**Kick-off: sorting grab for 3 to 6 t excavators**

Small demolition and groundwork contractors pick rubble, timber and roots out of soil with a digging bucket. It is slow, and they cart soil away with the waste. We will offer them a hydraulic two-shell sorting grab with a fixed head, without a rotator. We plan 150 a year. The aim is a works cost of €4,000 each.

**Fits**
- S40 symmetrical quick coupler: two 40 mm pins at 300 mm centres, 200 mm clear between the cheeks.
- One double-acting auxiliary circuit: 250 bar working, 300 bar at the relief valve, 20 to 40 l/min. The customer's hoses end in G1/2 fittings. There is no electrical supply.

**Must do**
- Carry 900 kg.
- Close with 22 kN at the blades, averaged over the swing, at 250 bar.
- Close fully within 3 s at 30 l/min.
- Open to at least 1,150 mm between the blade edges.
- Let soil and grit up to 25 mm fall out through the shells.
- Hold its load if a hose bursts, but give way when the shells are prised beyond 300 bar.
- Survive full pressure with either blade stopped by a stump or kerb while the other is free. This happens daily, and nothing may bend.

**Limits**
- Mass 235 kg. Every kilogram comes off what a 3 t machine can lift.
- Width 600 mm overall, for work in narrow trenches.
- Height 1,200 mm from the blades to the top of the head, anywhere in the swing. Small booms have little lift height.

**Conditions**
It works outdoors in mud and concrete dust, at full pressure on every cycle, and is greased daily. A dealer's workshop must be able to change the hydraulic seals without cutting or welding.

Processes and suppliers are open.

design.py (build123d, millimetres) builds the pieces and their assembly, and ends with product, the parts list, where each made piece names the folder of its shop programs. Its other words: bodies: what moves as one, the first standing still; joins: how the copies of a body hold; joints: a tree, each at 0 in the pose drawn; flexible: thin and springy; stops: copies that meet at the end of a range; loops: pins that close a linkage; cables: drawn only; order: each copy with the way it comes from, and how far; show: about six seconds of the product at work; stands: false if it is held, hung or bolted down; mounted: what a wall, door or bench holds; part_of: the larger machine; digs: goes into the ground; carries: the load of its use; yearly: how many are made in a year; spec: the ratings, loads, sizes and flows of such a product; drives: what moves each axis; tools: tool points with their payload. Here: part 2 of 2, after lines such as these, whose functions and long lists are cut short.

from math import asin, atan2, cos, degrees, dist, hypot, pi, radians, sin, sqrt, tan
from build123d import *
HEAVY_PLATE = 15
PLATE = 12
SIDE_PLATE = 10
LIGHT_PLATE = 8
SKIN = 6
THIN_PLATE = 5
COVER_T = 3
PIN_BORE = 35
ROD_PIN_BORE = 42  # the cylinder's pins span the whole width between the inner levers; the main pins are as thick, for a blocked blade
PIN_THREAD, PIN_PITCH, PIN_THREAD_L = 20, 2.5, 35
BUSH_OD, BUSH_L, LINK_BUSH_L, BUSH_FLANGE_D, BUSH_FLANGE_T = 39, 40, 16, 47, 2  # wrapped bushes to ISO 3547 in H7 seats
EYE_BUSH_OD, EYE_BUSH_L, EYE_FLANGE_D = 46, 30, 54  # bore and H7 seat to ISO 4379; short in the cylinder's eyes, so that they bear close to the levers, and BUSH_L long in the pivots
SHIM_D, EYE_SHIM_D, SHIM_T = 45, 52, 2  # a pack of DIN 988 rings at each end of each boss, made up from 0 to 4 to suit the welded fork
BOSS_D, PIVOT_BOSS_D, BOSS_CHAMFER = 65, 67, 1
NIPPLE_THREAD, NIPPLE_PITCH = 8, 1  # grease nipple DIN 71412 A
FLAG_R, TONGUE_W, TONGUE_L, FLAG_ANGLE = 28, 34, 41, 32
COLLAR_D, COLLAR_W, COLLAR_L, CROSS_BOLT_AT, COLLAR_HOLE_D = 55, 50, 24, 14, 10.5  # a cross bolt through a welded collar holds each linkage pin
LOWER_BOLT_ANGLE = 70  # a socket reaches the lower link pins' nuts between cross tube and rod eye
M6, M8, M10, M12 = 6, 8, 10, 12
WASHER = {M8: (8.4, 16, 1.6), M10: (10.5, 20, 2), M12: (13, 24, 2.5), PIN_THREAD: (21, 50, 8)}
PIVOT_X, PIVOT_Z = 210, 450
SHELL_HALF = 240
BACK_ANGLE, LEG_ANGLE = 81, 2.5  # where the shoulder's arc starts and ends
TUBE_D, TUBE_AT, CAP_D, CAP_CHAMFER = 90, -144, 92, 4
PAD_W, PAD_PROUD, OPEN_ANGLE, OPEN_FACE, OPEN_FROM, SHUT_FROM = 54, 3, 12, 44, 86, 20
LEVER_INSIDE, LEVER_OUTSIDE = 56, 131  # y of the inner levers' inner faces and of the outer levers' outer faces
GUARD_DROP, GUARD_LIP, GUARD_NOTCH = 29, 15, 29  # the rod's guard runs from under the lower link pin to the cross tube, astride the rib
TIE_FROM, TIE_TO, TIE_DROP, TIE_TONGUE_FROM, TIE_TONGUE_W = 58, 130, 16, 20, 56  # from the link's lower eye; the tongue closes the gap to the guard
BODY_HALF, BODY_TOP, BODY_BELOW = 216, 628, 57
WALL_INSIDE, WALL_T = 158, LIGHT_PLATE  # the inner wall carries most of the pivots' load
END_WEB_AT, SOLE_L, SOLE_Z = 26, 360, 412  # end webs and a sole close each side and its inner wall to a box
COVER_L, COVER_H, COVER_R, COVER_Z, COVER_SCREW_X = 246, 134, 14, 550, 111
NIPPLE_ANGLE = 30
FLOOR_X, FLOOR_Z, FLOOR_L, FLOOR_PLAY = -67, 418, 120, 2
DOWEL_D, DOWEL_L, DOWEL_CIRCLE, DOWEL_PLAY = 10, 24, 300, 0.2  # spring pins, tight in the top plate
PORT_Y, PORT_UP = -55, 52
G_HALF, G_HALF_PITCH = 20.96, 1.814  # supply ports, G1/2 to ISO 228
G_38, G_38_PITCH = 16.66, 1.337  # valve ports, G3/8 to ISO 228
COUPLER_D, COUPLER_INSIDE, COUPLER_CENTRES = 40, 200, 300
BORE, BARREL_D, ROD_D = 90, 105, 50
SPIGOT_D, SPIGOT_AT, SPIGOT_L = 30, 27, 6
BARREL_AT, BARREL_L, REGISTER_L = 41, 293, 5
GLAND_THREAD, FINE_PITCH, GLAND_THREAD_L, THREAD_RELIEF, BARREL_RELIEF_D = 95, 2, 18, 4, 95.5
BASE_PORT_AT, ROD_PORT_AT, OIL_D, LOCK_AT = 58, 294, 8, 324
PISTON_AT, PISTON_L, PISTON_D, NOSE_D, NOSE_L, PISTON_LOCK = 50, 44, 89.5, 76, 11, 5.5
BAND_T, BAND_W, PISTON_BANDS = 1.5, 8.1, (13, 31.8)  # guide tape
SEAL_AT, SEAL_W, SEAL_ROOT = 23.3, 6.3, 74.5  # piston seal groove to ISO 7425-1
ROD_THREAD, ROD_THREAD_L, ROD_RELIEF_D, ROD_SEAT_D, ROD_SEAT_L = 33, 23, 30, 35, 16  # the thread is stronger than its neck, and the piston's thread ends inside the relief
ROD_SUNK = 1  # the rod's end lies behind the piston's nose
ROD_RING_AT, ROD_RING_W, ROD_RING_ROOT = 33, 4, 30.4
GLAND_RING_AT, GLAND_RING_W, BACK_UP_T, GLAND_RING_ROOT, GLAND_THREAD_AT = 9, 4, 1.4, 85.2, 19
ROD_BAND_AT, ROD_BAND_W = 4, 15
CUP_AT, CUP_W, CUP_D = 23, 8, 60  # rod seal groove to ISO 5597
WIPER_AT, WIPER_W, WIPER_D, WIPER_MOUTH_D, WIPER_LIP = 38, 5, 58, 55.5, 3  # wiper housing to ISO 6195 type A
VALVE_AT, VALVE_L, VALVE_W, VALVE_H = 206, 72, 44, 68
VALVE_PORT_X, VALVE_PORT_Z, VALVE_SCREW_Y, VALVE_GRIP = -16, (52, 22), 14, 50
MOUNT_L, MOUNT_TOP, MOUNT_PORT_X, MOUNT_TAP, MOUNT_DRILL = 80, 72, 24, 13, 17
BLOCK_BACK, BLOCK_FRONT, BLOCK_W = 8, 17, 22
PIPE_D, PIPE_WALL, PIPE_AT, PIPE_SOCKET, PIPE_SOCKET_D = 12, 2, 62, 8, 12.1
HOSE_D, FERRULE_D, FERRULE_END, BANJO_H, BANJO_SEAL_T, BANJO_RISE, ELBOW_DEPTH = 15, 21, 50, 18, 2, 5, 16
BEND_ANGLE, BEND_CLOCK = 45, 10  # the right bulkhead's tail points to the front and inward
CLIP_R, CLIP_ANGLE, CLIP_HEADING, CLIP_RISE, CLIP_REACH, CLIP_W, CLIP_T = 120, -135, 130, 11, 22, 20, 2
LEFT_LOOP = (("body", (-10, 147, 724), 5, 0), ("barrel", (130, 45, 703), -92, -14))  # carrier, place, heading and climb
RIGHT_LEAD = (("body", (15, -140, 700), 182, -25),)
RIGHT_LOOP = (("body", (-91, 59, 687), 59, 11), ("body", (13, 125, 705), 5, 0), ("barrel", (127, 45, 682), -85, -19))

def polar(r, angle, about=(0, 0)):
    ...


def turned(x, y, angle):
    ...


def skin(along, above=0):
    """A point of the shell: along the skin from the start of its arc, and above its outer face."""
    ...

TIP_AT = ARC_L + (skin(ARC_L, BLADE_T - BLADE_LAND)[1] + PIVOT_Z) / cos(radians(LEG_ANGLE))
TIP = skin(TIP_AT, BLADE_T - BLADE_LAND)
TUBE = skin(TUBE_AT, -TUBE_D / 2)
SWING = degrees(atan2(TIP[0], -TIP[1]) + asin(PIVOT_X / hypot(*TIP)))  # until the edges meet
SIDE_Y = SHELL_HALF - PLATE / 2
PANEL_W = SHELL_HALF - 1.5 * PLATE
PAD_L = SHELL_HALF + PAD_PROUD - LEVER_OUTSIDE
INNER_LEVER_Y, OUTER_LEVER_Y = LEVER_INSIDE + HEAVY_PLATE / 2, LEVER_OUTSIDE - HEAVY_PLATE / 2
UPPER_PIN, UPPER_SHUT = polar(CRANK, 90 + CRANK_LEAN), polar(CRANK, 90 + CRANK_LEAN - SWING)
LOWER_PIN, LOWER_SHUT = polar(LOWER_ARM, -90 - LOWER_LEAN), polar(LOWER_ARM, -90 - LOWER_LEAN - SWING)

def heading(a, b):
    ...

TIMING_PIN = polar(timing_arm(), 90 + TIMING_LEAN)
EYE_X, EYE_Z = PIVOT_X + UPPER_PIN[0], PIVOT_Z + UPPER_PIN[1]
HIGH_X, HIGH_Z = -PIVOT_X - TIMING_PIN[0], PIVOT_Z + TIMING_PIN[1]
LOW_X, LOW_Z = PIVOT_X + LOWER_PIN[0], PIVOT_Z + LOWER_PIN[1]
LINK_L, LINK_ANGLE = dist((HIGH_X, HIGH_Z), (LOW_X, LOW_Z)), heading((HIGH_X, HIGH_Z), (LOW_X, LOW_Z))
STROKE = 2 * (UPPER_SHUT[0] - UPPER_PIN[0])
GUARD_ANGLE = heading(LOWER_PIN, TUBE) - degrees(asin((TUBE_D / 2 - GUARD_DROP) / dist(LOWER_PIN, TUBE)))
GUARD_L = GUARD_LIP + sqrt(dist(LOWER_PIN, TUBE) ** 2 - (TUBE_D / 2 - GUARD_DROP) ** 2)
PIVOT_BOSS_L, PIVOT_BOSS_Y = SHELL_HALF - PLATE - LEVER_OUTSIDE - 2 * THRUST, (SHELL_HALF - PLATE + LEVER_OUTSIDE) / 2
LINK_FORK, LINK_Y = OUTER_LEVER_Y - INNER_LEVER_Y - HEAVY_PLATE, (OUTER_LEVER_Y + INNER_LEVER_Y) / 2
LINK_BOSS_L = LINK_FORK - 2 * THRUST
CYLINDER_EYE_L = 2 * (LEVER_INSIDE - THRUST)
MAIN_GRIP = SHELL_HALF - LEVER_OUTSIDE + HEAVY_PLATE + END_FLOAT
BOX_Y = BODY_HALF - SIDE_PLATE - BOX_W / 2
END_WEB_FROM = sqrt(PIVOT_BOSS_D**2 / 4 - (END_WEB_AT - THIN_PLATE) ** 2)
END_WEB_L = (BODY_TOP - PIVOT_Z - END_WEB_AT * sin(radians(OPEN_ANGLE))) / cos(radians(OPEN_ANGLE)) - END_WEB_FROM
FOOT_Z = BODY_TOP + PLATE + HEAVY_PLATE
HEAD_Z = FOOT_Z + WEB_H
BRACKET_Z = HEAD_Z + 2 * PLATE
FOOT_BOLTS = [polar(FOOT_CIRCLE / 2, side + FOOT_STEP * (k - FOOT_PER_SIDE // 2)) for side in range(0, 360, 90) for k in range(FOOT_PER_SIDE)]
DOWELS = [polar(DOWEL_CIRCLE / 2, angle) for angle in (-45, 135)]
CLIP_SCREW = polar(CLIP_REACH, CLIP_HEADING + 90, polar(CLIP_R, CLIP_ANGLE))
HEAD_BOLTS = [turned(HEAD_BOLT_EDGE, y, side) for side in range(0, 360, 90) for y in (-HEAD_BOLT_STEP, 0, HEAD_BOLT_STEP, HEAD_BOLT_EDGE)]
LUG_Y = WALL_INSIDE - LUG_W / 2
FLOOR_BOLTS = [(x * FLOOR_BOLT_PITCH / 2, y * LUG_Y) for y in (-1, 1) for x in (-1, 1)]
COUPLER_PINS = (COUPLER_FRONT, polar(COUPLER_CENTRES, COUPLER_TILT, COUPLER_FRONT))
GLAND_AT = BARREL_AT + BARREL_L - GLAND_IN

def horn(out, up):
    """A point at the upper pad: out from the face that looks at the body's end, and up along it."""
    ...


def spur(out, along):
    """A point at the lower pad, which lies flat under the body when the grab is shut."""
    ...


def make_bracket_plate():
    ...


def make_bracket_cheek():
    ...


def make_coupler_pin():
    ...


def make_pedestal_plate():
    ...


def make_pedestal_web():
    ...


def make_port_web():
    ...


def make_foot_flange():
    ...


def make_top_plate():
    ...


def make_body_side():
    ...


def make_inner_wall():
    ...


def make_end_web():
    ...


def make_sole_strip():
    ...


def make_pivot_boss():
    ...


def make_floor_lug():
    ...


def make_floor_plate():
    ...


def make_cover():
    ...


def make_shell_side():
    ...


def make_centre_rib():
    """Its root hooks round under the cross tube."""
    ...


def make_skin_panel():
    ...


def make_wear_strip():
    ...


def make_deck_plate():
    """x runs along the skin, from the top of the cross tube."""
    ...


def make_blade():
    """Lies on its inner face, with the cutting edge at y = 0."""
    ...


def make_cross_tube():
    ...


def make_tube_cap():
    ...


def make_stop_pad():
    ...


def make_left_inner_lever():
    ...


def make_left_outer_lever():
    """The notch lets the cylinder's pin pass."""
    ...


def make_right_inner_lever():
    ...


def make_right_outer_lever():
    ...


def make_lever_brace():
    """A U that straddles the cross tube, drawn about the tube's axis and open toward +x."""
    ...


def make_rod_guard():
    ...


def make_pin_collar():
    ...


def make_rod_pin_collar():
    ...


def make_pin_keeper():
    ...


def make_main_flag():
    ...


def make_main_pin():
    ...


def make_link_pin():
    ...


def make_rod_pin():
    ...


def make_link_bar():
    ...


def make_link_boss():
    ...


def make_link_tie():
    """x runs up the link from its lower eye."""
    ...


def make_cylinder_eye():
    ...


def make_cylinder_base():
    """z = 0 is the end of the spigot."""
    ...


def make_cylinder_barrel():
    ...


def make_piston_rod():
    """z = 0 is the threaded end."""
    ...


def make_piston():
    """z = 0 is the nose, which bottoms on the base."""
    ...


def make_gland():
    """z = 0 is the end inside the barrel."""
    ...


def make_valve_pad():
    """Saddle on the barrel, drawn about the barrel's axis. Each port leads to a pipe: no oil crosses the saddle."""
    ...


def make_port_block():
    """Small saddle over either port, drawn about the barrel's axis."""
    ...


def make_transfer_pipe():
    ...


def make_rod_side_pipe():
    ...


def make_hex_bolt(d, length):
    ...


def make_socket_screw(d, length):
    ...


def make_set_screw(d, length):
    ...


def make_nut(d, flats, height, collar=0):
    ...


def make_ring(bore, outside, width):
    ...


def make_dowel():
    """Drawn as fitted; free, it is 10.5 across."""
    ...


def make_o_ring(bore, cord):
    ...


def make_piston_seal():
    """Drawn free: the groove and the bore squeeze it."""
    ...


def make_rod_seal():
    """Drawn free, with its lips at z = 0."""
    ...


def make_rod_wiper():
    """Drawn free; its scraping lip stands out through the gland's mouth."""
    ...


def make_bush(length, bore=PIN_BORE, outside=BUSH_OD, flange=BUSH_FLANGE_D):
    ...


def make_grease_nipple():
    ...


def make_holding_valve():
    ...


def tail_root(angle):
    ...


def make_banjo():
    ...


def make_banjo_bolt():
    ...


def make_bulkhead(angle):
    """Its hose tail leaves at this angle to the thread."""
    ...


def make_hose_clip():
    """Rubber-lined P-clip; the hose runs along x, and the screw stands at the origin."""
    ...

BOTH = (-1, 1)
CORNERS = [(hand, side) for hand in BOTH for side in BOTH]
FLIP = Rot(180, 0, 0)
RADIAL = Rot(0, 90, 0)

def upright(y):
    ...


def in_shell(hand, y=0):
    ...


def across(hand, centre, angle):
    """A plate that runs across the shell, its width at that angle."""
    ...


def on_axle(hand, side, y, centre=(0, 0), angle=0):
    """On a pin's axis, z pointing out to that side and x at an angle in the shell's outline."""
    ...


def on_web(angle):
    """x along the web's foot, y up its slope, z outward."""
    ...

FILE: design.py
def bush_seats(bosses, length):
    return [boss * end * Pos(0, 0, length / 2) for boss in bosses for end in (Location(), FLIP)]


def station(s):
    """On the cylinder's axis: z toward the rod eye, x up."""
    return Plane((s - EYE_X, 0, EYE_Z), (0, 0, 1), (1, 0, 0)).location


PORT_WEBS = [on_web(-90) * Rot(0, 180, 0), on_web(90)]
PORTS = [on_web(90 * hand) * Pos(hand * PORT_Y, PORT_UP, -LIGHT_PLATE / 2) * Rot(0, 0, clock) for hand, clock in ((-1, 180), (1, 180 + BEND_CLOCK))]
PIVOT_BOSSES = [on_axle(hand, side, PIVOT_BOSS_Y, angle=NIPPLE_ANGLE) for hand, side in CORNERS]
MAIN_PINS = [on_axle(hand, side, SHELL_HALF, angle=FLAG_ANGLE) for hand, side in CORNERS]
COLLARS = [
    *[on_axle(-1, side, LEVER_OUTSIDE, TIMING_PIN, 180) for side in BOTH],
    *[on_axle(1, side, LEVER_INSIDE, LOWER_PIN, LOWER_BOLT_ANGLE + 180) * FLIP for side in BOTH],
    *[on_axle(hand, side, LEVER_INSIDE + HEAVY_PLATE, UPPER_PIN, angle) for side in BOTH for hand, angle in ((-1, heading(TIMING_PIN, UPPER_PIN) + 90), (1, 0))],
]
BOLTED_COLLARS = COLLARS[:6]  # each cylinder pin is bolted in its front collar only, so that the levers' spacing doesn't matter
LINK = Pos(LOW_X, 0, LOW_Z) * Rot(0, -LINK_ANGLE, 0) * Pos(-LINK_L / 2, 0, 0)
LINK_BOSSES = [LINK * upright(side * LINK_Y) * Pos(end * LINK_L / 2, 0, 0) * Rot(0, 0, 45 - 45 * end) for end, side in CORNERS]
CYLINDER_EYES = [on_axle(hand, 1, 0, UPPER_PIN) for hand in BOTH]
PIVOT_SEATS, LINK_SEATS, EYE_SEATS = bush_seats(PIVOT_BOSSES, PIVOT_BOSS_L), bush_seats(LINK_BOSSES, LINK_BOSS_L), bush_seats(CYLINDER_EYES, CYLINDER_EYE_L)
SEATS = PIVOT_SEATS + LINK_SEATS + EYE_SEATS
NIPPLES = [boss * Pos(d / 2, 0, 0) * RADIAL for bosses, d in ((PIVOT_BOSSES, PIVOT_BOSS_D), (LINK_BOSSES + CYLINDER_EYES, BOSS_D)) for boss in bosses]
FOOT_SEATS = [Pos(x, y, FOOT_Z) * Rot(0, 0, 90 * (abs(x) > abs(y))) for x, y in FOOT_BOLTS]
COVER_SCREWS = [Plane((x * COVER_SCREW_X, side * (BODY_HALF + COVER_T), COVER_Z), (1, 0, 0), (0, side, 0)).location for side, x in CORNERS]
M10_SEATS = [
    *[Pos(x, y, BRACKET_Z) * Rot(0, 0, 30) for x, y in HEAD_BOLTS],
    *[Pos(x, y, HEAD_Z) * FLIP for x, y in HEAD_BOLTS],
    *[Pos(FLOOR_X + x, y, FLOOR_Z - SKIN) * FLIP for x, y in FLOOR_BOLTS],
]
ON_WASHERS = [seat * Pos(0, 0, WASHER[M10][2]) for seat in M10_SEATS]
HEAD_COUNT = len(HEAD_BOLTS)
VALVE = Pos(VALVE_AT - EYE_X, 0, EYE_Z + MOUNT_TOP)
BANJOS = [VALVE * Pos(VALVE_PORT_X, 0, z) * upright(-VALVE_W / 2 - BANJO_SEAL_T - BANJO_H / 2) * Rot(0, 0, BANJO_RISE) for z in VALVE_PORT_Z]
BLOCKS = [Pos(at - EYE_X, 0, EYE_Z) * Rot(0, 0, turn) for at, turn in ((BASE_PORT_AT, 0), (ROD_PORT_AT, 180))]
PIPES = [block * Pos(BLOCK_FRONT - PIPE_SOCKET, 0, PIPE_AT) * RADIAL for block in BLOCKS]
CLIP = Pos(*CLIP_SCREW, FOOT_Z) * Rot(0, 0, CLIP_HEADING)

if __name__ == "__main__":
    cheek, coupler_pin, web, port_web = make_bracket_cheek(), make_coupler_pin(), make_pedestal_web(), make_port_web()
    body_side, inner_wall, pivot_boss, floor_lug, cover = make_body_side(), make_inner_wall(), make_pivot_boss(), make_floor_lug(), make_cover()
    shell_side, rib, panel, strip, deck, blade = make_shell_side(), make_centre_rib(), make_skin_panel(), make_wear_strip(), make_deck_plate(), make_blade()
    tube, cap, pad, keeper = make_cross_tube(), make_tube_cap(), make_stop_pad(), make_pin_keeper()
    left_inner, left_outer, right_inner, right_outer = make_left_inner_lever(), make_left_outer_lever(), make_right_inner_lever(), make_right_outer_lever()
    end_web, sole, brace, collar, port_block = make_end_web(), make_sole_strip(), make_lever_brace(), make_pin_collar(), make_port_block()
    main_pin, main_flag, link_pin, rod_pin = make_main_pin(), make_main_flag(), make_link_pin(), make_rod_pin()
    link_bar, link_boss, cylinder_eye, nipple = make_link_bar(), make_link_boss(), make_cylinder_eye(), make_grease_nipple()
    bush, link_bush, shim, dowel = make_bush(BUSH_L, ROD_PIN_BORE, EYE_BUSH_OD, EYE_FLANGE_D), make_bush(LINK_BUSH_L), make_ring(PIN_BORE, SHIM_D, SHIM_T), make_dowel()
    rod_collar, eye_bush, eye_shim = make_rod_pin_collar(), make_bush(EYE_BUSH_L, ROD_PIN_BORE, EYE_BUSH_OD, EYE_FLANGE_D), make_ring(ROD_PIN_BORE, EYE_SHIM_D, SHIM_T)
    head_bolt, foot_bolt, short_bolt, cover_screw = make_hex_bolt(M10, 45), make_hex_bolt(M12, 30), make_hex_bolt(M10, 20), make_hex_bolt(M8, 16)
    washer, cover_washer, foot_washer, pin_washer = (make_ring(*WASHER[d]) for d in (M10, M8, M12, PIN_THREAD))
    cross_bolt, lock_nut, pin_nut, port_nut = make_hex_bolt(M10, 65), make_nut(M10, 16, 8.4, 3), make_nut(PIN_THREAD, 30, 18, 6), make_nut(G_HALF, 27, 6)
    piston_band, port_ring, valve_screw = make_ring(BORE - 2 * BAND_T, BORE, BAND_W - 0.2), make_o_ring(10, 2), make_socket_screw(M8, 60)
    banjo, banjo_bolt, banjo_seal = make_banjo(), make_banjo_bolt(), make_ring(17.3, 23.8, BANJO_SEAL_T)
    pad_y = LEVER_OUTSIDE + PAD_L / 2
    end_web_at = turned(END_WEB_AT - THIN_PLATE / 2, END_WEB_FROM + END_WEB_L / 2, OPEN_ANGLE)
    guard_at = polar(GUARD_DROP + SKIN / 2, GUARD_ANGLE - 90, polar(GUARD_L / 2 - GUARD_LIP, GUARD_ANGLE, LOWER_PIN))

    assembly = Compound(children=[
        Pos(0, 0, BODY_TOP + PLATE / 2) * make_top_plate(),  # Top plate-1
        *[upright(side * (BODY_HALF - SIDE_PLATE / 2)) * body_side for side in BOTH],  # Body side
        *[upright(side * (WALL_INSIDE + WALL_T / 2)) * inner_wall for side in BOTH],  # Inner wall
        *[place * pivot_boss for place in PIVOT_BOSSES],  # Pivot boss
        *[Pos(0, side * BOX_Y, 0) * across(hand, end_web_at, OPEN_ANGLE + 90) * end_web for hand, side in CORNERS],  # End web
        *[Pos(0, side * BOX_Y, SOLE_Z + THIN_PLATE / 2) * sole for side in BOTH],  # Sole strip
        *[Pos(FLOOR_X, side * LUG_Y, FLOOR_Z + PLATE / 2) * floor_lug for side in BOTH],  # Floor lug
        Pos(FLOOR_X, 0, FLOOR_Z - SKIN / 2) * make_floor_plate(),  # Floor plate-1
        *[Pos(0, 0, COVER_Z) * upright(side * (BODY_HALF + COVER_T / 2)) * cover for side in BOTH],  # Cover
        Pos(0, 0, FOOT_Z - HEAVY_PLATE / 2) * make_foot_flange(),  # Foot flange-1
        *[on_web(angle) * web for angle in (0, 180)],  # Pedestal web
        *[place * port_web for place in PORT_WEBS],  # Port web
        Pos(0, 0, HEAD_Z + PLATE / 2) * make_pedestal_plate(),  # Pedestal plate-1
        Pos(0, 0, BRACKET_Z - PLATE / 2) * make_bracket_plate(),  # Bracket plate-1
        *[Pos(x * (COUPLER_INSIDE + PLATE) / 2, 0, BRACKET_Z) * Plane.YZ.location * cheek for x in BOTH],  # Bracket cheek
        *[Pos(0, y, BRACKET_Z + z) * RADIAL * coupler_pin for y, z in COUPLER_PINS],  # Coupler pin
        *[in_shell(hand) * Pos(*TUBE) * tube for hand in BOTH],  # Cross tube
        *[in_shell(hand, side * SIDE_Y) * shell_side for hand, side in CORNERS],  # Shell side
        *[in_shell(hand) * rib for hand in BOTH],  # Centre rib
        *[in_shell(hand, side * (PANEL_W + PLATE) / 2) * panel for hand, side in CORNERS],  # Skin panel
        *[in_shell(hand) * strip for hand in BOTH],  # Wear strip
        *[across(hand, skin(TUBE_AT, SKIN / 2), BACK_ANGLE - 90) * deck for hand in BOTH],  # Deck plate
        *[across(hand, skin(TIP_AT), LEG_ANGLE - 90) * Rot(0, 0, 90) * blade for hand in BOTH],  # Blade
        *[on_axle(hand, side, SHELL_HALF + LIGHT_PLATE / 2, TUBE) * cap for hand, side in CORNERS],  # Tube cap
        *[Pos(0, side * pad_y, 0) * across(hand, horn(PLATE / 2, OPEN_FROM + PAD_W / 2), OPEN_ANGLE + 90) * pad for hand, side in CORNERS],  # Stop pad
        *[Pos(0, side * pad_y, 0) * across(hand, spur(PLATE / 2, PAD_W / 2), SWING) * pad for hand, side in CORNERS],  # Stop pad
        *[in_shell(-1, side * INNER_LEVER_Y) * left_inner for side in BOTH],  # Left inner lever
        *[in_shell(-1, side * OUTER_LEVER_Y) * left_outer for side in BOTH],  # Left outer lever
        *[in_shell(1, side * INNER_LEVER_Y) * right_inner for side in BOTH],  # Right inner lever
        *[in_shell(1, side * OUTER_LEVER_Y) * right_outer for side in BOTH],  # Right outer lever
        *[in_shell(hand, side * LINK_Y) * Pos(*TUBE) * Rot(0, 0, BACK_ANGLE - 90) * brace for hand, side in CORNERS],  # Lever brace
        across(1, guard_at, GUARD_ANGLE) * make_rod_guard(),  # Rod guard-1
        *[place * collar for place in COLLARS[:4]],  # Pin collar
        *[place * rod_collar for place in COLLARS[4:]],  # Rod pin collar
        *[place * Pos(0, 0, LIGHT_PLATE / 2) * keeper for place in MAIN_PINS],  # Pin keeper
        *[place * main_pin for place in MAIN_PINS],  # Main pin
        *[place * Pos(0, 0, LIGHT_PLATE / 2) * main_flag for place in MAIN_PINS],  # Main flag
        *[place * Pos(0, 0, -MAIN_GRIP) * FLIP * pin_washer for place in MAIN_PINS],  # Pin washer
        *[place * Pos(0, 0, -MAIN_GRIP - WASHER[PIN_THREAD][2]) * FLIP * pin_nut for place in MAIN_PINS],  # Pin nut
        *[place * Pos(0, 0, COLLAR_L) * link_pin for place in BOLTED_COLLARS[:4]],  # Link pin
        *[place * Pos(0, 0, COLLAR_L) * rod_pin for place in BOLTED_COLLARS[4:]],  # Rod pin
        *[place * Pos(COLLAR_W / 2, 0, CROSS_BOLT_AT) * RADIAL * cross_bolt for place in BOLTED_COLLARS],  # Cross bolt
        *[place * Pos(-COLLAR_W / 2, 0, CROSS_BOLT_AT) * RADIAL * FLIP * lock_nut for place in BOLTED_COLLARS],  # Collar nut
        *[LINK * upright(side * LINK_Y) * link_bar for side in BOTH],  # Link bar
        *[place * link_boss for place in LINK_BOSSES],  # Link boss
        LINK * Pos(LINK_L / 2, 0, -TIE_DROP) * Rot(0, 0, 180) * make_link_tie(),  # Link tie-1
        *[place * cylinder_eye for place in CYLINDER_EYES],  # Cylinder eye
        station(SPIGOT_AT) * make_cylinder_base(),  # Cylinder base-1
        station(BARREL_AT) * make_cylinder_barrel(),  # Cylinder barrel-1
        station(PISTON_AT + ROD_SUNK) * make_piston_rod(),  # Piston rod-1
        station(PISTON_AT) * make_piston(),  # Piston-1
        station(GLAND_AT) * make_gland(),  # Gland-1
        VALVE * Pos(0, 0, -MOUNT_TOP) * make_valve_pad(),  # Valve pad-1
        *[place * port_block for place in BLOCKS],  # Port block
        PIPES[0] * make_transfer_pipe(),  # Transfer pipe-1
        PIPES[1] * make_rod_side_pipe(),  # Rod side pipe-1
        *[station(PISTON_AT + start + 0.1) * piston_band for start in PISTON_BANDS],  # Piston guide band
        station(PISTON_AT + SEAL_AT + 0.1) * make_piston_seal(),  # Piston seal-1
        station(PISTON_AT + ROD_SUNK + ROD_RING_AT + ROD_RING_W / 2) * make_o_ring(30, 3),  # Piston O-ring-1
        station(PISTON_AT + PISTON_LOCK) * Pos(ROD_THREAD / 2 + 12, 0, 0) * RADIAL * make_set_screw(M6, 12),  # Piston lock screw-1
        station(GLAND_AT + ROD_BAND_AT + 0.1) * make_ring(ROD_D, ROD_D + 2 * BAND_T, ROD_BAND_W - 0.2),  # Rod guide band-1
        station(GLAND_AT + CUP_AT + 0.1) * make_rod_seal(),  # Rod seal-1
        station(GLAND_AT + WIPER_AT + 0.1) * make_rod_wiper(),  # Rod wiper-1
        station(GLAND_AT + GLAND_RING_AT + GLAND_RING_W / 2) * make_o_ring(85, 3),  # Gland O-ring-1
        station(GLAND_AT + GLAND_RING_AT + GLAND_RING_W) * make_ring(GLAND_RING_ROOT, BORE, BACK_UP_T),  # Back-up ring-1
        station(LOCK_AT) * Rot(0, 0, 90) * Pos(GLAND_THREAD / 2 + 6, 0, 0) * RADIAL * make_set_screw(M6, 6),  # Gland lock screw-1
        VALVE * make_holding_valve(),  # Holding valve-1
        *[VALVE * Pos(x * MOUNT_PORT_X, 0, 0.75) * port_ring for x in BOTH],  # Valve O-ring
        *[VALVE * Pos(0, y * VALVE_SCREW_Y, VALVE_GRIP) * valve_screw for y in BOTH],  # Valve screw
        *[place * banjo for place in BANJOS],  # Banjo hose end
        *[place * end * Pos(0, 0, BANJO_H / 2) * banjo_seal for end in (FLIP, Location()) for place in BANJOS],  # Bonded seal
        *[place * Pos(0, 0, BANJO_H / 2 + BANJO_SEAL_T) * banjo_bolt for place in BANJOS],  # Banjo bolt
        PORTS[0] * make_bulkhead(90),  # Bulkhead elbow-1
        PORTS[1] * make_bulkhead(BEND_ANGLE),  # Bulkhead bend-1
        *[place * Pos(0, 0, LIGHT_PLATE) * port_nut for place in PORTS],  # Bulkhead nut
        CLIP * make_hose_clip(),  # Hose clip-1
        CLIP * Pos(0, 0, CLIP_T) * make_hex_bolt(M8, 16),  # Clip screw-1
        *[place * bush for place in PIVOT_SEATS],  # Bush
        *[place * link_bush for place in LINK_SEATS],  # Link bush
        *[place * eye_bush for place in EYE_SEATS],  # Eye bush
        *[place * Pos(0, 0, BUSH_FLANGE_T) * shim for place in LINK_SEATS],  # Shim
        *[place * Pos(0, 0, BUSH_FLANGE_T) * eye_shim for place in PIVOT_SEATS + EYE_SEATS],  # Eye shim
        *[place * nipple for place in NIPPLES],  # Grease nipple
        *[Pos(x, y, BODY_TOP) * dowel for x, y in DOWELS],  # Dowel
        *[place * foot_washer for place in FOOT_SEATS],  # Foot washer
        *[place * Pos(0, 0, WASHER[M12][2]) * foot_bolt for place in FOOT_SEATS],  # Foot bolt
        *[place * washer for place in M10_SEATS],  # Washer
        *[place * head_bolt for place in ON_WASHERS[:HEAD_COUNT]],  # Bracket bolt
        *[place * lock_nut for place in ON_WASHERS[HEAD_COUNT:2 * HEAD_COUNT]],  # Bracket nut
        *[place * short_bolt for place in ON_WASHERS[2 * HEAD_COUNT:]],  # Short bolt
        *[place * cover_washer for place in COVER_SCREWS],  # Cover washer
        *[place * Pos(0, 0, WASHER[M8][2]) * cover_screw for place in COVER_SCREWS],  # Cover screw
    ])


# The product

S355, WEAR, GREY = "structural steel S355", "wear steel 450 HB", "#3c434c paint"


def made(material, finish, *names):
    return {name: {"folder": name.lower().replace(" ", "_"), "material": material, "finish": finish} for name in names}


def thread(male, d, pitch, start, end, x=0):
    return {"male": male, "d": d, "pitch": pitch, "from": [x, 0, start], "to": [x, 0, end]}


def bought(name, material, finish, grams, *threads):
    return {"bought": name, "material": material, "finish": finish, "grams": grams, **({"threads": list(threads)} if threads else {})}


def each(name, *numbers):
    return [f"{name}-{n}" for n in numbers]


def welds(one, *others):
    return [[one, other, "weld"] for other in others]  # MAG; fillets of 0.7 times the thinner plate, unless a comment says otherwise


def put(copies, way=None, travel=600):
    step = {"put": [copies] if isinstance(copies, str) else copies}
    return step | ({"from": list(way), "travel": travel} if way else {})


def lead(copies, *moves):
    """Brings a piece in by several straight moves, each a way and a length, listed from its place outward."""
    return put(copies) | {"path": [[length * v for v in way] for way, length in moves]}


def group(name, *steps):
    return {"group": name, "steps": list(steps)}


def toward(place, way=(0, 0, 1)):
    return tuple(round(v, 4) for v in (place * Pos(*way)).position - place.position)


def slope(hand, angle):
    x, z = polar(1, angle)
    return hand * x, 0, z


LEFTWARD, RIGHTWARD, FRONT, REAR, ABOVE, BELOW = (-1, 0, 0), (1, 0, 0), (0, -1, 0), (0, 1, 0), (0, 0, 1), (0, 0, -1)


def shell_copies(n):
    """The weldment of shell 1 (left) or 2 (right), by kind of piece."""
    pair, hand = (2 * n - 1, 2 * n), ("Left", "Right")[n - 1]
    return {
        **{name: each(name, n) for name in ("Cross tube", "Centre rib", "Wear strip", "Deck plate", "Blade")},
        **{name: each(name, *pair) for name in ("Shell side", "Skin panel", "Tube cap", "Pin keeper", "Lever brace")},
        "open pads": each("Stop pad", *pair), "shut pads": each("Stop pad", *(k + 4 for k in pair)),
        "inner": each(f"{hand} inner lever", 1, 2), "outer": each(f"{hand} outer lever", 1, 2),
        "link collars": each("Pin collar", *pair), "cylinder collars": each("Rod pin collar", n, n + 2), "guard": ["Rod guard-1"] if n == 2 else [],
    }


def shell_body(n):
    pair = 2 * n - 1, 2 * n
    pins = [copy for name in ("Main pin", "Main flag", "Pin washer", "Pin nut", "Link pin") for copy in each(name, *pair)]
    bolts = [copy for name in ("Cross bolt", "Collar nut") for copy in each(name, *pair, n + 4)]
    return [copy for copies in shell_copies(n).values() for copy in copies] + pins + bolts + [f"Rod pin-{n}"]


def shell_welds(n):
    c = shell_copies(n)
    (tube,), (rib,), (strip,), (deck,), (blade,) = (c[name] for name in ("Cross tube", "Centre rib", "Wear strip", "Deck plate", "Blade"))
    seams = welds(tube, rib, deck, *c["Shell side"], *c["inner"], *c["outer"], *c["Lever brace"], *c["guard"]) + welds(rib, *c["Skin panel"], *c["guard"])
    seams += welds(deck, *c["Shell side"], *c["Skin panel"], *c["inner"], *c["outer"], *c["Lever brace"]) + welds(strip, *c["Skin panel"])
    seams += welds(blade, rib, *c["Shell side"], *c["Skin panel"])
    for k, (side, inner, outer) in enumerate(zip(c["Shell side"], c["inner"], c["outer"])):
        pads = c["open pads"][k], c["shut pads"][k]
        seams += welds(side, c["Skin panel"][k], c["Pin keeper"][k], c["Tube cap"][k], *pads) + welds(outer, c["Lever brace"][k], *pads)
        seams += welds(inner, c["Lever brace"][k], c["cylinder collars"][k], *c["guard"]) + welds((outer, inner)[n - 1], c["link collars"][k])
    return seams

def shell_steps(name, n):
    c, hand = shell_copies(n), BOTH[n - 1]
    sideways = lambda *kinds: [put(copy, way) for kind in kinds for copy, way in zip(c[kind], (FRONT, REAR))]
    return group(
        name, put(c["Cross tube"]), put(c["Centre rib"], FRONT), put(c["Skin panel"], slope(hand, 45)), *sideways("inner", "Lever brace", "outer"),
        put(c["Deck plate"], slope(hand, BACK_ANGLE - 90)), put(c["link collars"] + c["cylinder collars"], slope(hand, 180)),
        *[put(guard, slope(hand, GUARD_ANGLE - 90)) for guard in c["guard"]], *sideways("Shell side"),
        put(c["Wear strip"], slope(hand, 45)), put(c["Blade"], slope(hand, LEG_ANGLE)), *sideways("open pads", "shut pads", "Tube cap", "Pin keeper"),
    )


BOSSES = [*each("Pivot boss", 1, 2, 3, 4), *each("Link boss", 1, 2, 3, 4), *each("Cylinder eye", 1, 2)]
BUSHES = [*each("Bush", *range(1, 9)), *each("Link bush", *range(1, 9)), *each("Eye bush", 1, 2, 3, 4)]
SHIMS = [*each("Eye shim", *range(1, 9)), *each("Shim", *range(1, 9)), *each("Eye shim", 9, 10, 11, 12)]
BULKHEADS = "Bulkhead elbow-1", "Bulkhead bend-1"


def bushed(*bosses):
    """Steps that press both bushes into each of these bosses, stick on their shims with grease and screw in the nipple."""
    steps = []
    for n in bosses:
        for k in (2 * n - 2, 2 * n - 1):
            steps += fastened([BUSHES[k], SHIMS[k]], (toward(SEATS[k]), BUSH_L + 2), (BELOW, 300))
        steps += [put(f"Grease nipple-{n}", toward(NIPPLES[n - 1]), 100)]
    return steps


def main_pin_steps(n):
    (hand, side), pin = CORNERS[n - 1], f"Main pin-{n}"
    return [
        group(f"{pin} with flag", put(pin), put(f"Main flag-{n}", (0, side, 0), 60)), put(f"@{pin} with flag", (0, side, 0), 200),
        *fastened([f"Pin washer-{n}", f"Pin nut-{n}"], ((0, -side, 0), 100), (slope(hand, 45), 500)),
    ]


def cross_bolted(n, *nut_moves):
    way = toward(COLLARS[n - 1], RIGHTWARD)
    return [put(f"Cross bolt-{n}", way, 400), lead(f"Collar nut-{n}", (way, -16), *nut_moves)]


def copies_in(step):
    if "group" in step:
        return [copy for inner in step["steps"] for copy in copies_in(inner)]
    return [copy for copy in step["put"] if not copy.startswith("@")]


def spot(place):
    return list(place.position)


def hose(port, angle, between, banjo):
    """From a bulkhead, round a free loop in the pedestal, into a banjo on the valve."""
    start, end = port * tail_root(angle) * Pos(FERRULE_END, 0, 0), banjo * Pos(FERRULE_END, 0, 0)
    points = [[body, list(at), [*polar(cos(radians(climb)), way), sin(radians(climb))]] for body, at, way, climb in between]
    return {"d": HOSE_D, "finish": "black rubber", "through": [["body", spot(start), list(toward(start, RIGHTWARD))], *points, ["barrel", spot(end), list(toward(end, LEFTWARD))]]}


def fastened(copies, *moves):
    return [lead(copy, *moves) for copy in copies]


def outward(x, y):
    return (x / abs(x), 0, 0) if abs(x) > abs(y) else (0, y / abs(y), 0)


def frame_steps(n, way):
    """One side of the body: inner wall, bosses, webs and side plate, welded to a box."""
    inward = tuple(-v for v in way)
    return [put(f"Inner wall-{n}"), *[put(copies, way) for copies in (each("Pivot boss", n, n + 2), each("End web", n, n + 2), f"Sole strip-{n}", f"Body side-{n}")], put(f"Floor lug-{n}", inward)]


BODY = group("body", *frame_steps(1, FRONT), put("Top plate-1", ABOVE), group("rear frame", *frame_steps(2, REAR)), put("@rear frame", BELOW), *bushed(1, 2, 3, 4), put(each("Dowel", 1, 2), ABOVE))
LINK_GROUP = group(
    "link", put("Link tie-1"), put("Link bar-1", FRONT), put("Link bar-2", REAR),
    put(each("Link boss", 1, 2), toward(LINK, LEFTWARD)), put(each("Link boss", 3, 4), toward(LINK, RIGHTWARD)), *bushed(5, 6, 7, 8),
)
GLAND = group(
    "gland", put("Gland-1"), put("Rod guide band-1") | {"in_place": "wound"}, put("Rod seal-1", RIGHTWARD), put("Rod wiper-1", RIGHTWARD),
    put("Back-up ring-1") | {"in_place": "wound"}, put("Gland O-ring-1", LEFTWARD),
)
ROD = group(
    "rod", put("Piston rod-1"), put("Cylinder eye-2", RIGHTWARD), *bushed(10),
    GLAND, put("@gland", LEFTWARD), put("Piston O-ring-1", LEFTWARD), put("Piston-1", LEFTWARD), put("Piston lock screw-1", ABOVE),
    put("Piston seal-1", LEFTWARD), put(each("Piston guide band", 1, 2)) | {"in_place": "wound"},
)
CYLINDER = group(
    "cylinder", put("Cylinder barrel-1"), put("Cylinder base-1", LEFTWARD), put("Cylinder eye-1", LEFTWARD),
    group("pipework", put("Valve pad-1"), put("Transfer pipe-1", LEFTWARD), put("Rod side pipe-1", RIGHTWARD), put("Port block-1", LEFTWARD), put("Port block-2", RIGHTWARD)),
    put("@pipework", ABOVE), *bushed(9), ROD, put("@rod", RIGHTWARD), put("Gland lock screw-1", FRONT),
)
LEFT_HALF = group(
    "left half", shell_steps("left shell", 1), put("@left shell"),
    LINK_GROUP, put("@link", RIGHTWARD), put("Link pin-1", FRONT), put("Link pin-2", REAR), *cross_bolted(1, (ABOVE, 300)), *cross_bolted(2, (ABOVE, 300)),
    CYLINDER, put("@cylinder", ABOVE), put("Rod pin-1", FRONT), *cross_bolted(5, (slope(-1, 30), 500)),
)
ROD_DRAWN_OUT = 70
HUNG_LEFT = [LEFT_HALF, BODY, put("@body"), put("@left half", LEFTWARD, 900), *main_pin_steps(1), *main_pin_steps(2)]
ON_ROD = [copy for copy in copies_in(ROD) if copy not in copies_in(GLAND)]
DRAWN_OUT = {copy: [-ROD_DRAWN_OUT, 0, 0] for step in HUNG_LEFT for copy in copies_in(step) if copy not in ON_ROD}

# The right shell is pinned to the rod while that is drawn out of the body's end, and then pushed home.
# For service: with the shells shut, the cylinder's pins stand outside the body and draw out to the front.
# Valve and hoses are reached by unbolting the bracket. Line boring and painting follow each group's welds.
ORDER = [
    *HUNG_LEFT,
    shell_steps("right shell", 2), put("@right shell", RIGHTWARD),
    put("Rod pin-2", FRONT) | {"aside": DRAWN_OUT}, *cross_bolted(6, (LEFTWARD, 100), (ABOVE, 300)),
    put("Link pin-3", FRONT), put("Link pin-4", REAR), *[step for n in (3, 4) for step in cross_bolted(n, (slope(1, LOWER_BOLT_ANGLE), 500))],
    *main_pin_steps(3), *main_pin_steps(4),
    put("Floor plate-1", BELOW), put(each("Washer", *range(2 * HEAD_COUNT + 1, 2 * HEAD_COUNT + 5)), BELOW), put(each("Short bolt", 1, 2, 3, 4), BELOW),
    group("valve", put("Holding valve-1"), *[put(copies, FRONT) for copies in (each("Bonded seal", 1, 2), each("Banjo hose end", 1, 2), each("Bonded seal", 3, 4), each("Banjo bolt", 1, 2))]),
    put(each("Valve O-ring", 1, 2), ABOVE), put("@valve", ABOVE), put(each("Valve screw", 1, 2), ABOVE),
    group("pedestal", put("Foot flange-1"), put(each("Pedestal web", 1, 2), ABOVE), put(each("Port web", 1, 2), ABOVE), put("Pedestal plate-1", ABOVE)),
    put("@pedestal", ABOVE),
    *[step for n, at in enumerate(FOOT_BOLTS, 1) for step in fastened([f"Foot washer-{n}", f"Foot bolt-{n}"], (ABOVE, 30.3), (outward(*at), 200))],
    *[
        step
        for n, (fitting, port) in enumerate(zip(BULKHEADS, PORTS), 1)
        for step in (lead(fitting, (toward(port), -48), (ABOVE, 200)), put(f"Bulkhead nut-{n}", toward(port), 20))
    ],
    put("Hose clip-1", ABOVE), put("Clip screw-1", ABOVE),
    group("bracket", put("Bracket plate-1"), put(each("Bracket cheek", 1, 2), ABOVE), put(each("Coupler pin", 1, 2), RIGHTWARD)),
    put("@bracket", ABOVE),
    *[
        step
        for n, at in enumerate(HEAD_BOLTS, 1)
        for step in (
            *fastened([f"Washer-{n}", f"Bracket bolt-{n}"], (ABOVE, 45), (outward(*at), 200)),
            *fastened([f"Washer-{HEAD_COUNT + n}", f"Bracket nut-{n}"], (BELOW, 21), (outward(*at), 200)),
        )
    ],
    *[put(copies, way) for n, way in ((1, FRONT), (2, REAR)) for copies in (f"Cover-{n}", each("Cover washer", 2 * n - 1, 2 * n), each("Cover screw", 2 * n - 1, 2 * n))],
]

PRESSURE, RELIEF_PRESSURE, PAYLOAD = 250, 300, 900  # bar, bar, kg
RATED_PUSH, PEAK_PUSH = (round(0.1 * bar * pi * BORE**2 / 4, -2) for bar in (PRESSURE, RELIEF_PRESSURE))
CLOSING_FORCE = 22000
SEAL = "rubber NBR", "black rubber"
PRESSURE_SEAL = "TPU", "black rubber"
FITTING = "free-cutting steel 11SMnPb30", "zinc steel"
LOCK_NUT = bought("lock nut ISO 7040 M10, class 10", "bolt steel 23MnB4", "zinc steel", 12, thread(False, M10, 1.5, 0, 8.4))

product = {
    "name": "Excavator sorting grab",
    "yearly": 150,
    "part_of": "excavator",
    "stands": False,  # at work it hangs from the coupler; parked, it stands open on its blades
    "mounted": each("Coupler pin", 1, 2),
    "digs": each("Blade", 1, 2),  # the blades sweep 180 lower as they shut; the excavator lifts the grab or lets them dig
    "pieces": {
        **made("structural steel S690", GREY, "Inner wall"),
        **made("structural steel E470", GREY, "Cylinder eye"),
        **made(S355, GREY, "Top plate", "Body side", "End web", "Sole strip", "Pivot boss", "Floor lug", "Floor plate"),
        **made(S355, GREY, "Foot flange", "Pedestal web", "Port web", "Pedestal plate", "Bracket plate", "Bracket cheek", "Coupler pin"),
        **made(S355, GREY, "Cross tube", "Tube cap", "Stop pad", "Pin keeper", "Main flag", "Pin collar", "Rod pin collar", "Lever brace", "Rod guard"),
        **made(S355, GREY, "Left inner lever", "Left outer lever", "Right inner lever", "Right outer lever", "Link bar", "Link boss", "Link tie"),
        **made(S355, GREY, "Cylinder base", "Cylinder barrel", "Valve pad", "Port block"),
        **made(WEAR, GREY, "Shell side", "Centre rib", "Skin panel", "Wear strip", "Deck plate", "Blade"),
        **made("alloy steel 42CrMo4", GREY, "Main pin", "Link pin", "Rod pin"),
        **made("mild steel S235", GREY, "Transfer pipe", "Rod side pipe"),
        **made("mild steel S235", "#f8480c paint", "Cover"),
        **made("steel C45", "chrome", "Piston rod"),
        **made("steel C45", "steel", "Piston"),
        **made("steel C45", "zinc steel", "Gland"),
        "Bush": bought("flanged wrapped bimetal bush 42x46x40, 140 MPa", "phosphor bronze", "bronze", 96),
        "Link bush": bought("flanged wrapped bimetal bush 35x39x16, 140 MPa", "phosphor bronze", "bronze", 38),
        "Eye bush": bought("flanged wrapped bimetal bush 42x46x30, 140 MPa", "phosphor bronze", "bronze", 76),
        "Shim": bought("pack of shim rings DIN 988 35x45, 2 thick", "spring steel", "steel", 10),
        "Eye shim": bought("pack of shim rings DIN 988 42x52, 2 thick", "spring steel", "steel", 12),
        "Grease nipple": bought("grease nipple DIN 71412 A M8x1", *FITTING, 4, thread(True, NIPPLE_THREAD, NIPPLE_PITCH, 0, -5.5)),
        "Piston guide band": bought("fabric-resin guide tape 1.5x7.9, 50 MPa, cut for a 90 bore", "phenolic laminate", "brown plastic", 4) | {"flexible": True},
        "Rod guide band": bought("fabric-resin guide tape 1.5x14.8, 50 MPa, cut for a 50 rod", "phenolic laminate", "brown plastic", 5) | {"flexible": True},
        "Back-up ring": bought("split back-up ring 85.2x90x1.4", "PTFE", "white plastic", 2) | {"flexible": True},
        "Piston seal": bought("double-acting piston seal 90x74.5x6.3, polyurethane glide ring on NBR, 400 bar", *PRESSURE_SEAL, 16),
        "Rod seal": bought("U-cup rod seal 50x60x8, polyurethane 94 Shore A, 400 bar", *PRESSURE_SEAL, 8),
        "Rod wiper": bought("rod wiper 50x58x5", *SEAL, 5),
        # O-rings of 90 Shore A
        "Piston O-ring": {"bought": "ORING 30x3", "material": SEAL[0]},
        "Gland O-ring": {"bought": "ORING 85x3", "material": SEAL[0]},
        "Valve O-ring": {"bought": "ORING 10x2", "material": SEAL[0]},
        "Holding valve": bought(
            "flanged dual overcentre valve G3/8, vented, relief at 300 bar, 350 bar, 60 l/min", *FITTING, 1600,
            *[thread(False, G_38, G_38_PITCH, 0, 0) | {"from": [VALVE_PORT_X, -VALVE_W / 2, z], "to": [VALVE_PORT_X, 14 - VALVE_W / 2, z]} for z in VALVE_PORT_Z],
        ),
        "Banjo hose end": bought("banjo hose end G3/8 DN8, 350 bar", *FITTING, 100),
        "Banjo bolt": bought("banjo bolt G3/8", *FITTING, 60, thread(True, G_38, G_38_PITCH, -20, -33)),
        "Bonded seal": bought("bonded seal washer G3/8", *FITTING, 3),
        "Bulkhead elbow": bought("bulkhead elbow G1/2 with hose tail DN8, 350 bar", *FITTING, 180, thread(True, G_HALF, G_HALF_PITCH, 2, 26)),
        "Bulkhead bend": bought("bulkhead 45 degree bend G1/2 with hose tail DN8, 350 bar", *FITTING, 180, thread(True, G_HALF, G_HALF_PITCH, 2, 26)),
        "Hose clip": bought("rubber-lined clip DIN 3016 15x20", "mild steel S235", "zinc steel", 25),
        "Bulkhead nut": bought("bulkhead lock nut G1/2", *FITTING, 14, thread(False, G_HALF, G_HALF_PITCH, 0, 6)),
        "Pin washer": bought("laser-cut washer 21x50x8", "steel C45", "zinc steel", 102),
        "Pin nut": {"bought": "ISO7040 M20"},
        "Piston lock screw": {"bought": "ISO4026 M6x12"},
        "Gland lock screw": {"bought": "ISO4026 M6x6"},
        "Valve screw": {"bought": "ISO4762 M8x60"},
        "Foot bolt": {"bought": "ISO4017 M12x30", "finish": GREY},
        "Foot washer": {"bought": "ISO7089 M12", "finish": GREY},
        "Dowel": bought(f"slotted spring pin ISO 8752 {DOWEL_D}x{DOWEL_L}", "spring steel", "blackened steel", 9),
        "Cross bolt": bought("hexagon bolt ISO 4014 M10x65, class 10.9", "bolt steel 23MnB4", "zinc steel", 50, thread(True, M10, 1.5, -39, -65)),
        "Collar nut": LOCK_NUT,
        "Clip screw": {"bought": "ISO4017 M8x16", "finish": "zinc steel"},
        "Bracket bolt": {"bought": "ISO4017 M10x45", "finish": "zinc steel"},
        "Bracket nut": LOCK_NUT,
        "Short bolt": {"bought": "ISO4017 M10x20", "finish": "blackened steel"},
        "Washer": {"bought": "ISO7089 M10", "finish": "zinc steel"},
        "Cover screw": {"bought": "ISO4017 M8x16", "finish": "zinc steel"},
        "Cover washer": {"bought": "ISO7089 M8", "finish": "zinc steel"},
    },
    "bodies": {
        "body": ["Top plate-1"],
        "left shell": shell_body(1),
        "right shell": shell_body(2),
        "link": copies_in(LINK_GROUP),
        "barrel": [
            *[copy for copy in copies_in(CYLINDER) if copy not in ON_ROD], "Holding valve-1", *each("Bonded seal", 1, 2, 3, 4),
            *[copy for name in ("Valve O-ring", "Valve screw", "Banjo hose end", "Banjo bolt") for copy in each(name, 1, 2)],
        ],
        "rod": ON_ROD,
    },
    "joins": [
        *welds("Top plate-1", *each("Body side", 1, 2), *each("Inner wall", 1, 2), *each("End web", 1, 2, 3, 4)),
        # each boss has an 8 fillet on both faces of the inner wall, laid before the side plate closes the box
        *[seam for n in (1, 2) for wall in ("Body side", "Inner wall") for seam in welds(f"{wall}-{n}", *each("Pivot boss", n, n + 2), *each("End web", n, n + 2), f"Sole strip-{n}")],
        *[seam for n in (1, 2, 3, 4) for seam in welds(f"End web-{n}", f"Pivot boss-{n}")],
        *[seam for n in (1, 2) for seam in welds(f"Inner wall-{n}", f"Floor lug-{n}")],
        # the webs are welded on both sides; the outer beads end 3 short of the washers
        *[seam for plate in ("Foot flange-1", "Pedestal plate-1") for seam in welds(plate, *each("Pedestal web", 1, 2), *each("Port web", 1, 2))],
        *[seam for cheek in each("Bracket cheek", 1, 2) for seam in welds(cheek, "Bracket plate-1", *each("Coupler pin", 1, 2))],
        # the pin collars take 4 fillets, which clear the cross bolts and the link's bosses
        *shell_welds(1),
        *shell_welds(2),
        *[seam for n in range(1, 5) for seam in welds(f"Main pin-{n}", f"Main flag-{n}")],
        *[seam for n in (1, 2) for seam in welds(f"Link bar-{n}", "Link tie-1", *each("Link boss", n, n + 2))],
        # the V seam through the barrel's wall is welded and dressed before the eye and the port block go on
        *welds("Cylinder barrel-1", "Cylinder base-1", "Valve pad-1", *each("Port block", 1, 2)),
        *welds("Transfer pipe-1", "Valve pad-1", "Port block-1"),
        *welds("Rod side pipe-1", "Valve pad-1", "Port block-2"),
        # the flare beside each eye is filled with weld
        *welds("Cylinder eye-1", "Cylinder base-1"),
        *welds("Cylinder eye-2", "Piston rod-1"),
        *[[bush, BOSSES[k // 2], "press"] for k, bush in enumerate(BUSHES)],
        *[[dowel, "Top plate-1", "press"] for dowel in each("Dowel", 1, 2)],
    ],
    "joints": [
        {"name": "left pivot", "type": "hinge", "on": "body", "moves": "left shell", "at": [-PIVOT_X, 0, PIVOT_Z], "axis": [0, -1, 0], "range": [0, SWING]},
        {"name": "right pivot", "type": "hinge", "on": "body", "moves": "right shell", "at": [PIVOT_X, 0, PIVOT_Z], "axis": [0, 1, 0], "range": [0, SWING]},
        # the two loops hold these eyes to 58 and 64 degrees; they have no range of their own
        {"name": "link eye", "type": "hinge", "on": "left shell", "moves": "link", "at": [HIGH_X, 0, HIGH_Z], "axis": [0, 1, 0]},
        {"name": "base eye", "type": "hinge", "on": "left shell", "moves": "barrel", "at": [-EYE_X, 0, EYE_Z], "axis": [0, 1, 0]},
        {"name": "cylinder", "type": "slide", "on": "barrel", "moves": "rod", "at": [GLAND_AT - EYE_X, 0, EYE_Z], "axis": [1, 0, 0], "range": [0, STROKE]},
    ],
    "loops": [
        {"between": ["link", "right shell"], "at": [LOW_X, 0, LOW_Z], "axis": [0, 1, 0]},
        {"between": ["rod", "right shell"], "at": [EYE_X, 0, EYE_Z], "axis": [0, 1, 0]},
    ],
    # Open, the piston bottoms on the base. Shut, the edges meet with 2 of stroke in hand, which takes up wear and welding error.
    "stops": [{"joint": "cylinder", "at": 0, "between": ["Piston-1", "Cylinder base-1"]}, {"joint": "cylinder", "at": STROKE, "between": each("Blade", 1, 2)}],
    # Force and speed are those of closing at 30 l/min; it opens with 110 kN at 114 mm/s. The brake is the holding valve
    "drives": [{"joint": "cylinder", "by": ["Cylinder barrel-1", "Piston-1"], "rated": RATED_PUSH, "peak": PEAK_PUSH, "speed": 78, "brake": True}],
    "tools": [{"on": "Blade-2", "at": [PIVOT_X + TIP[0], 0, 0], "payload_kg": PAYLOAD}],
    # Supply: the excavator's double-acting auxiliary circuit, 250 bar (300 at its relief valve), 20 to 40 l/min. There are no electrics.
    # Closing: left bulkhead, hose, holding valve, transfer pipe, base side of the piston.
    # Opening: right bulkhead, hose, holding valve, rod side pipe, rod side of the piston.
    # Stop: the excavator's spool centres and both overcentre cartridges shut, so the grip holds.
    # Overload: above 300 bar in either chamber its cartridge opens to the excavator's line and port relief, and the shells give way.
    # The hoses are 530 and 815 long. Their free loops lie one over the other and keep a radius of 75 over the stroke; drawn through fixed points
    "cables": [
        hose(PORTS[0], 90, LEFT_LOOP, BANJOS[0]),
        hose(PORTS[1], BEND_ANGLE, (*RIGHT_LEAD, ("body", spot(CLIP * Pos(0, -CLIP_REACH, CLIP_RISE)), CLIP_HEADING, 0), *RIGHT_LOOP), BANJOS[1]),
    ],
    "order": ORDER,
    "carries": [{"on": each("Blade", 1, 2), "newtons": round(9.81 * PAYLOAD, -2)}],
    "show": [{"move": {"cylinder": STROKE}, "seconds": 2.6}, {"move": {"cylinder": STROKE}, "seconds": 0.5}, {"move": {"cylinder": 0}, "seconds": 1.8}, {"move": {"cylinder": STROKE / 2}, "seconds": 1.3}, {"move": {"cylinder": 0}, "seconds": 0.9}],
    "spec": {
        "grams": 235000,
        "size": [1310, 508, 897],
        "mates": [[fitting, "G1/2"] for fitting in BULKHEADS],
        "loads": [{"in": "Cylinder barrel-1", "bar": PRESSURE}],
        "work": [{"drive": "cylinder", "by": "fluid", "out": "right pivot", "travel": round(SWING), "newtons": CLOSING_FORCE * round(hypot(*TIP)), "rated": RATED_PUSH}],
        # the passages from the valve's face to either side of the piston; hoses and valve lie before them
        "flows": [
            {"of": "hydraulic oil", "bar": PRESSURE, "bore": 7, "in": spot(VALVE * Pos(-MOUNT_PORT_X, 0, -2)), "out": spot(station(PISTON_AT + NOSE_L / 2) * Pos(0, (BORE + NOSE_D) / 4, 0))},
            {"of": "hydraulic oil", "bar": PRESSURE, "bore": 7, "in": spot(VALVE * Pos(MOUNT_PORT_X, 0, -2)), "out": spot(station(ROD_PORT_AT - 20) * Pos((BORE + ROD_D) / 4, 0, 0))},
        ],
    },
}
